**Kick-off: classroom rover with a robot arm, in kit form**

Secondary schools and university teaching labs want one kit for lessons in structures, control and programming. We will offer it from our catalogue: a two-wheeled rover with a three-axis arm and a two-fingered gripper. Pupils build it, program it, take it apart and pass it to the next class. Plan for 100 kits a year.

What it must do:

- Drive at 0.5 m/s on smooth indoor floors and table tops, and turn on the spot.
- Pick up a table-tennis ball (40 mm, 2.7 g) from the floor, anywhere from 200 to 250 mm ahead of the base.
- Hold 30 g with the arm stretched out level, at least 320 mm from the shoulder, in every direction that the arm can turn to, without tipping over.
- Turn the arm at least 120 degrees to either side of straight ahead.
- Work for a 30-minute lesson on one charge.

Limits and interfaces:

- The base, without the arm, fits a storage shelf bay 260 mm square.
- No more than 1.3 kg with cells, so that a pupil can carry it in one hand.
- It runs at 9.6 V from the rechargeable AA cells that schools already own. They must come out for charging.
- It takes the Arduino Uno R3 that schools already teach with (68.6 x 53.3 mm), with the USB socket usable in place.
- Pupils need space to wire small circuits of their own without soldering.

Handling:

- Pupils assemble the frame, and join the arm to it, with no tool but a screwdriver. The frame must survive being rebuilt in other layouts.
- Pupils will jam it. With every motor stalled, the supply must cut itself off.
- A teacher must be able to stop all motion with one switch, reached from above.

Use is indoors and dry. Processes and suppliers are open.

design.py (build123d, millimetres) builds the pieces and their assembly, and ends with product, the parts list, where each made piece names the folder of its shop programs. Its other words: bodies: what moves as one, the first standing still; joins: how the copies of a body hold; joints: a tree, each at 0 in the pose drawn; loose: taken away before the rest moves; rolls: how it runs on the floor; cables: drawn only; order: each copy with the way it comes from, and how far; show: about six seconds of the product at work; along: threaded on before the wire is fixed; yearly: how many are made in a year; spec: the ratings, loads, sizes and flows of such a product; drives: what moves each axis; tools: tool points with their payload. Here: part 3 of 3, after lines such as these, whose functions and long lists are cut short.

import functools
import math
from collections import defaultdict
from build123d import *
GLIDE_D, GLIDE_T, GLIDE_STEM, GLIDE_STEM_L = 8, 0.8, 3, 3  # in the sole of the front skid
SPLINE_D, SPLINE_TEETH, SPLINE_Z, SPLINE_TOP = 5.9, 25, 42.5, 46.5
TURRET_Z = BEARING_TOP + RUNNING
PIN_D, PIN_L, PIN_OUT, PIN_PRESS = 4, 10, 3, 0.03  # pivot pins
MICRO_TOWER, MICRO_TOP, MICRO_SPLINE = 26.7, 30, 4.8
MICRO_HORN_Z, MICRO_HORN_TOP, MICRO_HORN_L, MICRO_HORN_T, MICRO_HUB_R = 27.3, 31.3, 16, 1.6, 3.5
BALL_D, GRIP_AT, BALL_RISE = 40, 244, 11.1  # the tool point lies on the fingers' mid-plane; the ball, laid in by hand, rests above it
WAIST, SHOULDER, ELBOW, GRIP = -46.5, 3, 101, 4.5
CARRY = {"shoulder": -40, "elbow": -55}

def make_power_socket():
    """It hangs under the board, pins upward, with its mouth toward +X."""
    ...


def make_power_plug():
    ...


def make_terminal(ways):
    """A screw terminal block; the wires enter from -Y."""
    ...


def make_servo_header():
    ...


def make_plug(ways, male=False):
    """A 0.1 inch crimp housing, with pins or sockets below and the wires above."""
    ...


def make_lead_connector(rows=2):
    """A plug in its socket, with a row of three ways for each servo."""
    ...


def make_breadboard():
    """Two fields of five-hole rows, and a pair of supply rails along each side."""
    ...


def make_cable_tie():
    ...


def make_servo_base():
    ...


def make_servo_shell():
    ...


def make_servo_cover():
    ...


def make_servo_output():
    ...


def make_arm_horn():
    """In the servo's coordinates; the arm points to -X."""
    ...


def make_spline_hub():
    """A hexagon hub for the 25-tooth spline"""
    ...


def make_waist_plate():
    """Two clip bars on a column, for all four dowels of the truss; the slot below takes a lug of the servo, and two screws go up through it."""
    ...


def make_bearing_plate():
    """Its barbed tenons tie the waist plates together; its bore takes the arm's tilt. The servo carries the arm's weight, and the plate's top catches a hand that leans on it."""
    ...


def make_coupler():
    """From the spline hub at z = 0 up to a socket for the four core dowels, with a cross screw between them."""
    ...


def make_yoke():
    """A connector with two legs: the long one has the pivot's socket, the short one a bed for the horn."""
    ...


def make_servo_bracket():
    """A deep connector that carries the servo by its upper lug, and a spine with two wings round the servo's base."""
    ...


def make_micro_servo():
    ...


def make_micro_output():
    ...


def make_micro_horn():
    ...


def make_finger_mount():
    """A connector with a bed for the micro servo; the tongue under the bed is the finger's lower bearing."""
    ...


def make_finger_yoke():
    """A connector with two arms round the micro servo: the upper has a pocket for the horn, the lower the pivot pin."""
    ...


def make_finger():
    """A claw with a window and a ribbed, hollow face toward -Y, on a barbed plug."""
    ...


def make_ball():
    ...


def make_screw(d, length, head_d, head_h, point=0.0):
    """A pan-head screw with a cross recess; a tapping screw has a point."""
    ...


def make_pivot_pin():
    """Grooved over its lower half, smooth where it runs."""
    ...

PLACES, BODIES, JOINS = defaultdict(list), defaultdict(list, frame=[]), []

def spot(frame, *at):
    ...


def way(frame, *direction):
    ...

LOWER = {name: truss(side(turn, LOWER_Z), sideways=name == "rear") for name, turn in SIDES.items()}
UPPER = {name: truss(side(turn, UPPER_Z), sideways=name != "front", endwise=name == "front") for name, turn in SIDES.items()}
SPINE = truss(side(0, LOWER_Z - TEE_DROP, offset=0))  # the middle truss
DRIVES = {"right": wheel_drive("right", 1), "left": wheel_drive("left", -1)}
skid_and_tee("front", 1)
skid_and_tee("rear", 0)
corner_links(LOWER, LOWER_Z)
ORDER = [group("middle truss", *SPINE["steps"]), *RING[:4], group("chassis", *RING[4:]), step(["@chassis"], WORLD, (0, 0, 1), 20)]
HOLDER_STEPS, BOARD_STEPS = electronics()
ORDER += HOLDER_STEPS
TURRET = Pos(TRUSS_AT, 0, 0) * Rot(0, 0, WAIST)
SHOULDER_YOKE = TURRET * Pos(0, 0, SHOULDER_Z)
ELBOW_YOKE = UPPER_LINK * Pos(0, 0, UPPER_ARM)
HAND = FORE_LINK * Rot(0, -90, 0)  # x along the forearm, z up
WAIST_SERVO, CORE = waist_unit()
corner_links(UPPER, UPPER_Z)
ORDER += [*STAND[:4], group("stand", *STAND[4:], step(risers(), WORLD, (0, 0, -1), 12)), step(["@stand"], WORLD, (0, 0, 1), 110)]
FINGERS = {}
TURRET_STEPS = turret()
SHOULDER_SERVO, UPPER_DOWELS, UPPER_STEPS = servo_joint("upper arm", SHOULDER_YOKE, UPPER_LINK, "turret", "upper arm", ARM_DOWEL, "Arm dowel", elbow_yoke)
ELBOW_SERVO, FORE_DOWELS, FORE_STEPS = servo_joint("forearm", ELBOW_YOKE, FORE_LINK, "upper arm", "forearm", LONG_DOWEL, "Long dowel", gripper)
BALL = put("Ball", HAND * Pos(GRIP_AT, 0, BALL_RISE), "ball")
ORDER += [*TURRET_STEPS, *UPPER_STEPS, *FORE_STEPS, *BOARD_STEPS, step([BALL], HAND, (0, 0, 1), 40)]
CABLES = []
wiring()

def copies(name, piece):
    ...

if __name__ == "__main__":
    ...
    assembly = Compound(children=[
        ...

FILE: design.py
        *copies("Terminal 5-way", make_terminal(5)),  # Terminal 5-way
        *copies("Terminal 2-way", make_terminal(2)),  # Terminal 2-way
        *copies("Power socket", make_power_socket()),  # Power socket
        *copies("Power plug", make_power_plug()),  # Power plug
        *copies("Servo header", make_servo_header()),  # Servo header
        *copies("Servo plug", make_plug(3)),  # Servo plug
        *copies("Lead connector", make_lead_connector()),  # Lead connector
        *copies("Extension connector", make_lead_connector(1)),  # Extension connector
        *copies("Jumper plug", make_plug(2, male=True)),  # Jumper plug
        *copies("Breadboard", make_breadboard()),  # Breadboard
        *copies("Servo base", make_servo_base()),  # Servo base
        *copies("Servo shell", make_servo_shell()),  # Servo shell
        *copies("Servo cover", make_servo_cover()),  # Servo cover
        *copies("Servo output", make_servo_output()),  # Servo output
        *copies("Arm horn", make_arm_horn()),  # Arm horn
        *copies("Spline hub", make_spline_hub()),  # Spline hub
        *copies("Waist plate", make_waist_plate()),  # Waist plate
        *copies("Bearing plate", make_bearing_plate()),  # Bearing plate
        *copies("Coupler", make_coupler()),  # Coupler
        *copies("Yoke", make_yoke()),  # Yoke
        *copies("Servo bracket", make_servo_bracket()),  # Servo bracket
        *copies("Finger mount", make_finger_mount()),  # Finger mount
        *copies("Micro servo", make_micro_servo()),  # Micro servo
        *copies("Micro output", make_micro_output()),  # Micro output
        *copies("Micro horn", make_micro_horn()),  # Micro horn
        *copies("Finger yoke", make_finger_yoke()),  # Finger yoke
        *copies("Finger", make_finger()),  # Finger
        *copies("Pivot pin", make_pivot_pin()),  # Pivot pin
        *copies("Tapping screw", make_screw(2.9, 9.5, 5.5, 2.4, point=2.3)),  # Tapping screw
        *copies("Lug screw", make_screw(2.2, 9.5, 4.2, 1.8, point=1.8)),  # Lug screw
        *copies("Waist screw", make_screw(2.9, 13, 5.5, 2.4, point=2.3)),  # Waist screw
        *copies("Core screw", make_screw(2.2, 13, 4.2, 1.8, point=1.8)),  # Core screw
        *copies("Coupler screw", make_screw(3, 12, 5.6, 2.4)),  # Coupler screw
        *copies("Horn screw", make_screw(3, 5, 5.6, 2.4)),  # Horn screw
        *copies("Micro horn screw", make_screw(2, 5, 4, 1.6)),  # Micro horn screw
        *copies("Cable tie", make_cable_tie()),  # Cable tie
        *copies("Ball", make_ball()),  # Ball
    ])

BLUE, RED, GREY, WHITE, BLACK = "#0b3fd0 plastic", "#d81e32 plastic", "#8f9296 plastic", "#f0eee8 plastic", "#1b1b1d plastic"
PRINTED = {"Connector": BLUE, "Corner link": BLUE, "Plate clip": BLUE, "Waist plate": BLUE, "Finger": BLUE, "Wheel": GREY, "Electronics holder": GREY, "Battery clip": GREY, "Axle": WHITE,
           **dict.fromkeys(("Front skid", "Corner skid", "Tee plate", "Axle clip", "Motor saddle", "Bearing plate", "Coupler", "Yoke", "Servo bracket", "Finger mount", "Finger yoke"), RED)}
GEARMOTOR, SERVO, MICRO = "TT DC gear motor 1:48, 6 V 1.1 A stall", "DS3218 digital servo 270 deg, 20 kg cm, 6 V 2 A stall", "SG90 micro servo, 1.8 kg cm, 6 V 0.6 A stall"
UNO_R3, BATTERY = "Arduino Uno R3 controller board", "battery box for 8 AA cells with switch, 9.6 V"


def made(name, material, finish):
    return {"folder": name.lower().replace(" ", "_"), "material": material, "finish": finish}


def bought(name, finish, grams, **more):
    return {"bought": name, "finish": finish, "grams": grams, **more}


def tapped(d, pitch, top, depth):
    return [{"male": False, "d": d, "pitch": pitch, "from": [0, 0, top], "to": [0, 0, top - depth]}]


def hinge(name, on, moves, frame, axis, limits=None, pose=0):
    return {"name": name, "type": "hinge", "on": on, "moves": moves, "at": spot(frame, 0, 0, 0), "axis": way(frame, *axis), **({"range": [v - pose for v in limits]} if limits else {})}


product = {
    "name": "Rover with robot arm",
    "yearly": 100,
    "pieces": {
        **{name: made(name, "maple", "maple") for name in ("Long dowel", "Arm dowel", "Turret dowel", "Core dowel")},
        **{name: made(name, "PETG", finish) for name, finish in PRINTED.items()},
        "Shield": made("Shield", "FR4", "#1c3f78 plastic"),
        "Gearbox": bought(GEARMOTOR, "#e8cb2a plastic", 12),
        "Motor can": bought(GEARMOTOR, "zinc steel", 14),
        "Motor end": bought(GEARMOTOR, BLACK, 2),
        "Motor shaft": bought(GEARMOTOR, WHITE, 2),
        "Servo base": bought(SERVO, BLACK, 6),
        "Servo shell": bought(SERVO, "#c4162c paint", 30),
        "Servo cover": bought(SERVO, BLACK, 22),
        "Servo output": bought(SERVO, "steel", 1.8, threads=tapped(3, 0.5, SPLINE_TOP - SPLINE_Z, 6.5)),
        "Arm horn": bought("25T aluminium servo arm", "aluminium", 3, material="aluminium 6061-T6"),
        "Spline hub": bought("25T servo hub, 8 mm hexagon", "brass", 1.5, material="brass C360"),
        "Micro servo": bought(MICRO, "#2a56c6 plastic", 8.5),
        "Micro output": bought(MICRO, WHITE, 0.5, threads=tapped(2, 0.4, MICRO_TOP - MICRO_HORN_Z, 5)),
        "Micro horn": bought("21T single-arm servo horn", WHITE, 0.3, material="PA6"),
        "Battery box": bought(BATTERY, BLACK, 32),
        "Battery lid": bought(BATTERY, BLACK, 14),
        "Cell": {"bought": "CELL AA", "grams": 23},  # NiMH, 1.2 V, 1.3 Ah
        "Controller": bought(UNO_R3, "#175a8c paint", 18),

        **{f"Socket {ways}-way": bought(UNO_R3, BLACK, 0.6) for ways in (10, 8, 6)},
        "USB socket": bought(UNO_R3, "steel", 3),
        "Power jack": bought(UNO_R3, BLACK, 1.5),
        "Barrel plug": bought("DC plug 5.5 x 2.1", BLACK, 3),
        **{f"Stacking header {ways}-way": bought(f"stacking header 1 x {ways}, 2.54 mm", BLACK, 0.1 * ways) for ways in (10, 8, 6)},
        **{f"Terminal {ways}-way": bought(f"screw terminal {ways}-way, 3.5 mm, 10 A", "#7cc46a plastic", 0.7 * ways) for ways in (5, 2)},
        "Power socket": bought("JST VH side-entry socket 4-way, 3.96 mm, 10 A", BLACK, 1.2),
        "Power plug": bought("JST VH plug 4-way, 3.96 mm, 10 A", BLACK, 1),
        "Servo header": bought("pin header 3 x 4, 2.54 mm, 3 A", BLACK, 0.8),
        "Servo plug": bought("servo plug 3-way, 2.54 mm, 3 A", BLACK, 0.5),
        "Lead connector": bought("in-line connector 2 x 3, 2.54 mm, 3 A", BLACK, 1),
        "Extension connector": bought("in-line connector 1 x 3, 2.54 mm, 3 A", BLACK, 0.6),
        "Jumper plug": bought("jumper plug 2-way, 2.54 mm", BLACK, 0.4),
        "Breadboard": bought("solderless breadboard, 400 points, adhesive back", WHITE, 38, material="ABS"),
        "Glide": bought(f"push-in PTFE glide {GLIDE_D}, stem {GLIDE_STEM}", BLACK, 0.1, material="PTFE"),
        "Cable tie": bought("releasable cable tie 2.5 x 100", WHITE, 0.15, material="PA6", flexible=True),
        "Pivot pin": bought(f"half-length taper grooved pin {PIN_D} x {PIN_L}, ISO 8745", "steel", 1),
        "Tapping screw": {"bought": "TAPPING 2.9x9.5"},
        "Lug screw": {"bought": "TAPPING 2.2x9.5"},
        "Waist screw": {"bought": "TAPPING 2.9x13"},
        "Core screw": {"bought": "TAPPING 2.2x13"},
        # The two M3 sizes have a locking patch; the splines, not the screws, carry the torque.
        "Coupler screw": {"bought": "ISO7045 M3x12"},
        "Horn screw": {"bought": "ISO7045 M3x5"},
        "Micro horn screw": {"bought": "ISO7045 M2x5"},
        "Ball": bought("table-tennis ball 40", "#ffa010 plastic", 2.7, material="ABS", prop=True),
    },
    "bodies": BODIES,
    "joins": JOINS,
    "joints": [
        *[hinge(f"{name} wheel", "frame", f"{name} wheel", Pos(drive["frame"].position), (0, 1, 0)) for name, drive in DRIVES.items()],
        hinge("waist", "frame", "turret", TURRET * Pos(0, 0, TURRET_Z), (0, 0, 1), (-135, 135), WAIST),
        hinge("shoulder", "turret", "upper arm", SHOULDER_YOKE, (0, 1, 0), (-90, 90), SHOULDER),
        hinge("elbow", "upper arm", "forearm", ELBOW_YOKE, (0, 1, 0), (-105, 105), ELBOW),
        *[hinge(f"{name} finger", "forearm", f"{name} finger", f["frame"], (0, 0, f["y"]), (-7, 53), f["angle"]) for name, f in FINGERS.items()],
        {"name": "ball", "type": "slide", "on": "forearm", "moves": "ball", "at": spot(HAND, GRIP_AT, 0, BALL_RISE), "axis": way(HAND, 0, 0, 1), "range": [0, 40], "loose": True},
    ],
    # At 6 V. Peak is the stall torque; the makers give no rating, so it is taken as half of that for a servo and 0.3 for a gearmotor.
    "drives": [
        *[{"joint": f"{name} wheel", "by": drive["by"], "rated": 0.024, "peak": 0.08, "speed": 1200} for name, drive in DRIVES.items()],
        *[{"joint": name, "by": servo[2:], "rated": 0.98, "peak": 1.96, "speed": 375} for name, servo in (("waist", WAIST_SERVO), ("shoulder", SHOULDER_SERVO), ("elbow", ELBOW_SERVO))],
        *[{"joint": f"{name} finger", "by": f["by"], "rated": 0.09, "peak": 0.18, "speed": 600} for name, f in FINGERS.items()],
    ],
    # Tipping sets the payload. At full reach on the diagonal the other wheel keeps 90 g with an empty hand and 12 g with the payload, so a program must ramp
    # the shoulder there at 1.2 rad/s2; at the reach of a pick from the floor it keeps 130 g. With 35 g at full reach the frame sits down on a front corner skid.
    "tools": [{"on": "Finger mount-1", "at": spot(HAND, GRIP_AT, 0, 0), "payload_kg": 0.03}],
    "rolls": {"along": [1, 0, 0], "wheels": [[f"{name} wheel", drive["wheel"]] for name, drive in DRIVES.items()]},
    "cables": CABLES,
    "order": ORDER,
    # It can't drive in every pose: with the arm stretched aside the far wheel has hardly any grip, and lifts if the frame leans onto a front corner skid. With the arm down to pick, the glide bears 6 N and drags 0.5 N, against 1.4 N of the wheels' grip; it travels with the arm drawn back.
    "show": [
        {"move": {"waist": -WAIST, **CARRY}, "seconds": 0.9},
        {"move": {"roll": 120}, "seconds": 0.7},
        {"move": {"shoulder": 49.5, "elbow": 0.4}, "seconds": 1.1},
        {"move": {"right finger": 35, "left finger": 35}, "seconds": 0.4},
        {"move": {"right finger": 0, "left finger": 0}, "seconds": 0.4},
        {"move": {"waist": 110, **CARRY}, "seconds": 1.1},
        {"move": {"roll": 0}, "seconds": 0.7},
        {"move": {"waist": 0, "shoulder": 0, "elbow": 0}, "seconds": 0.9},
    ],
    "spec": {"grams": 950, "volts": 9.6},
}
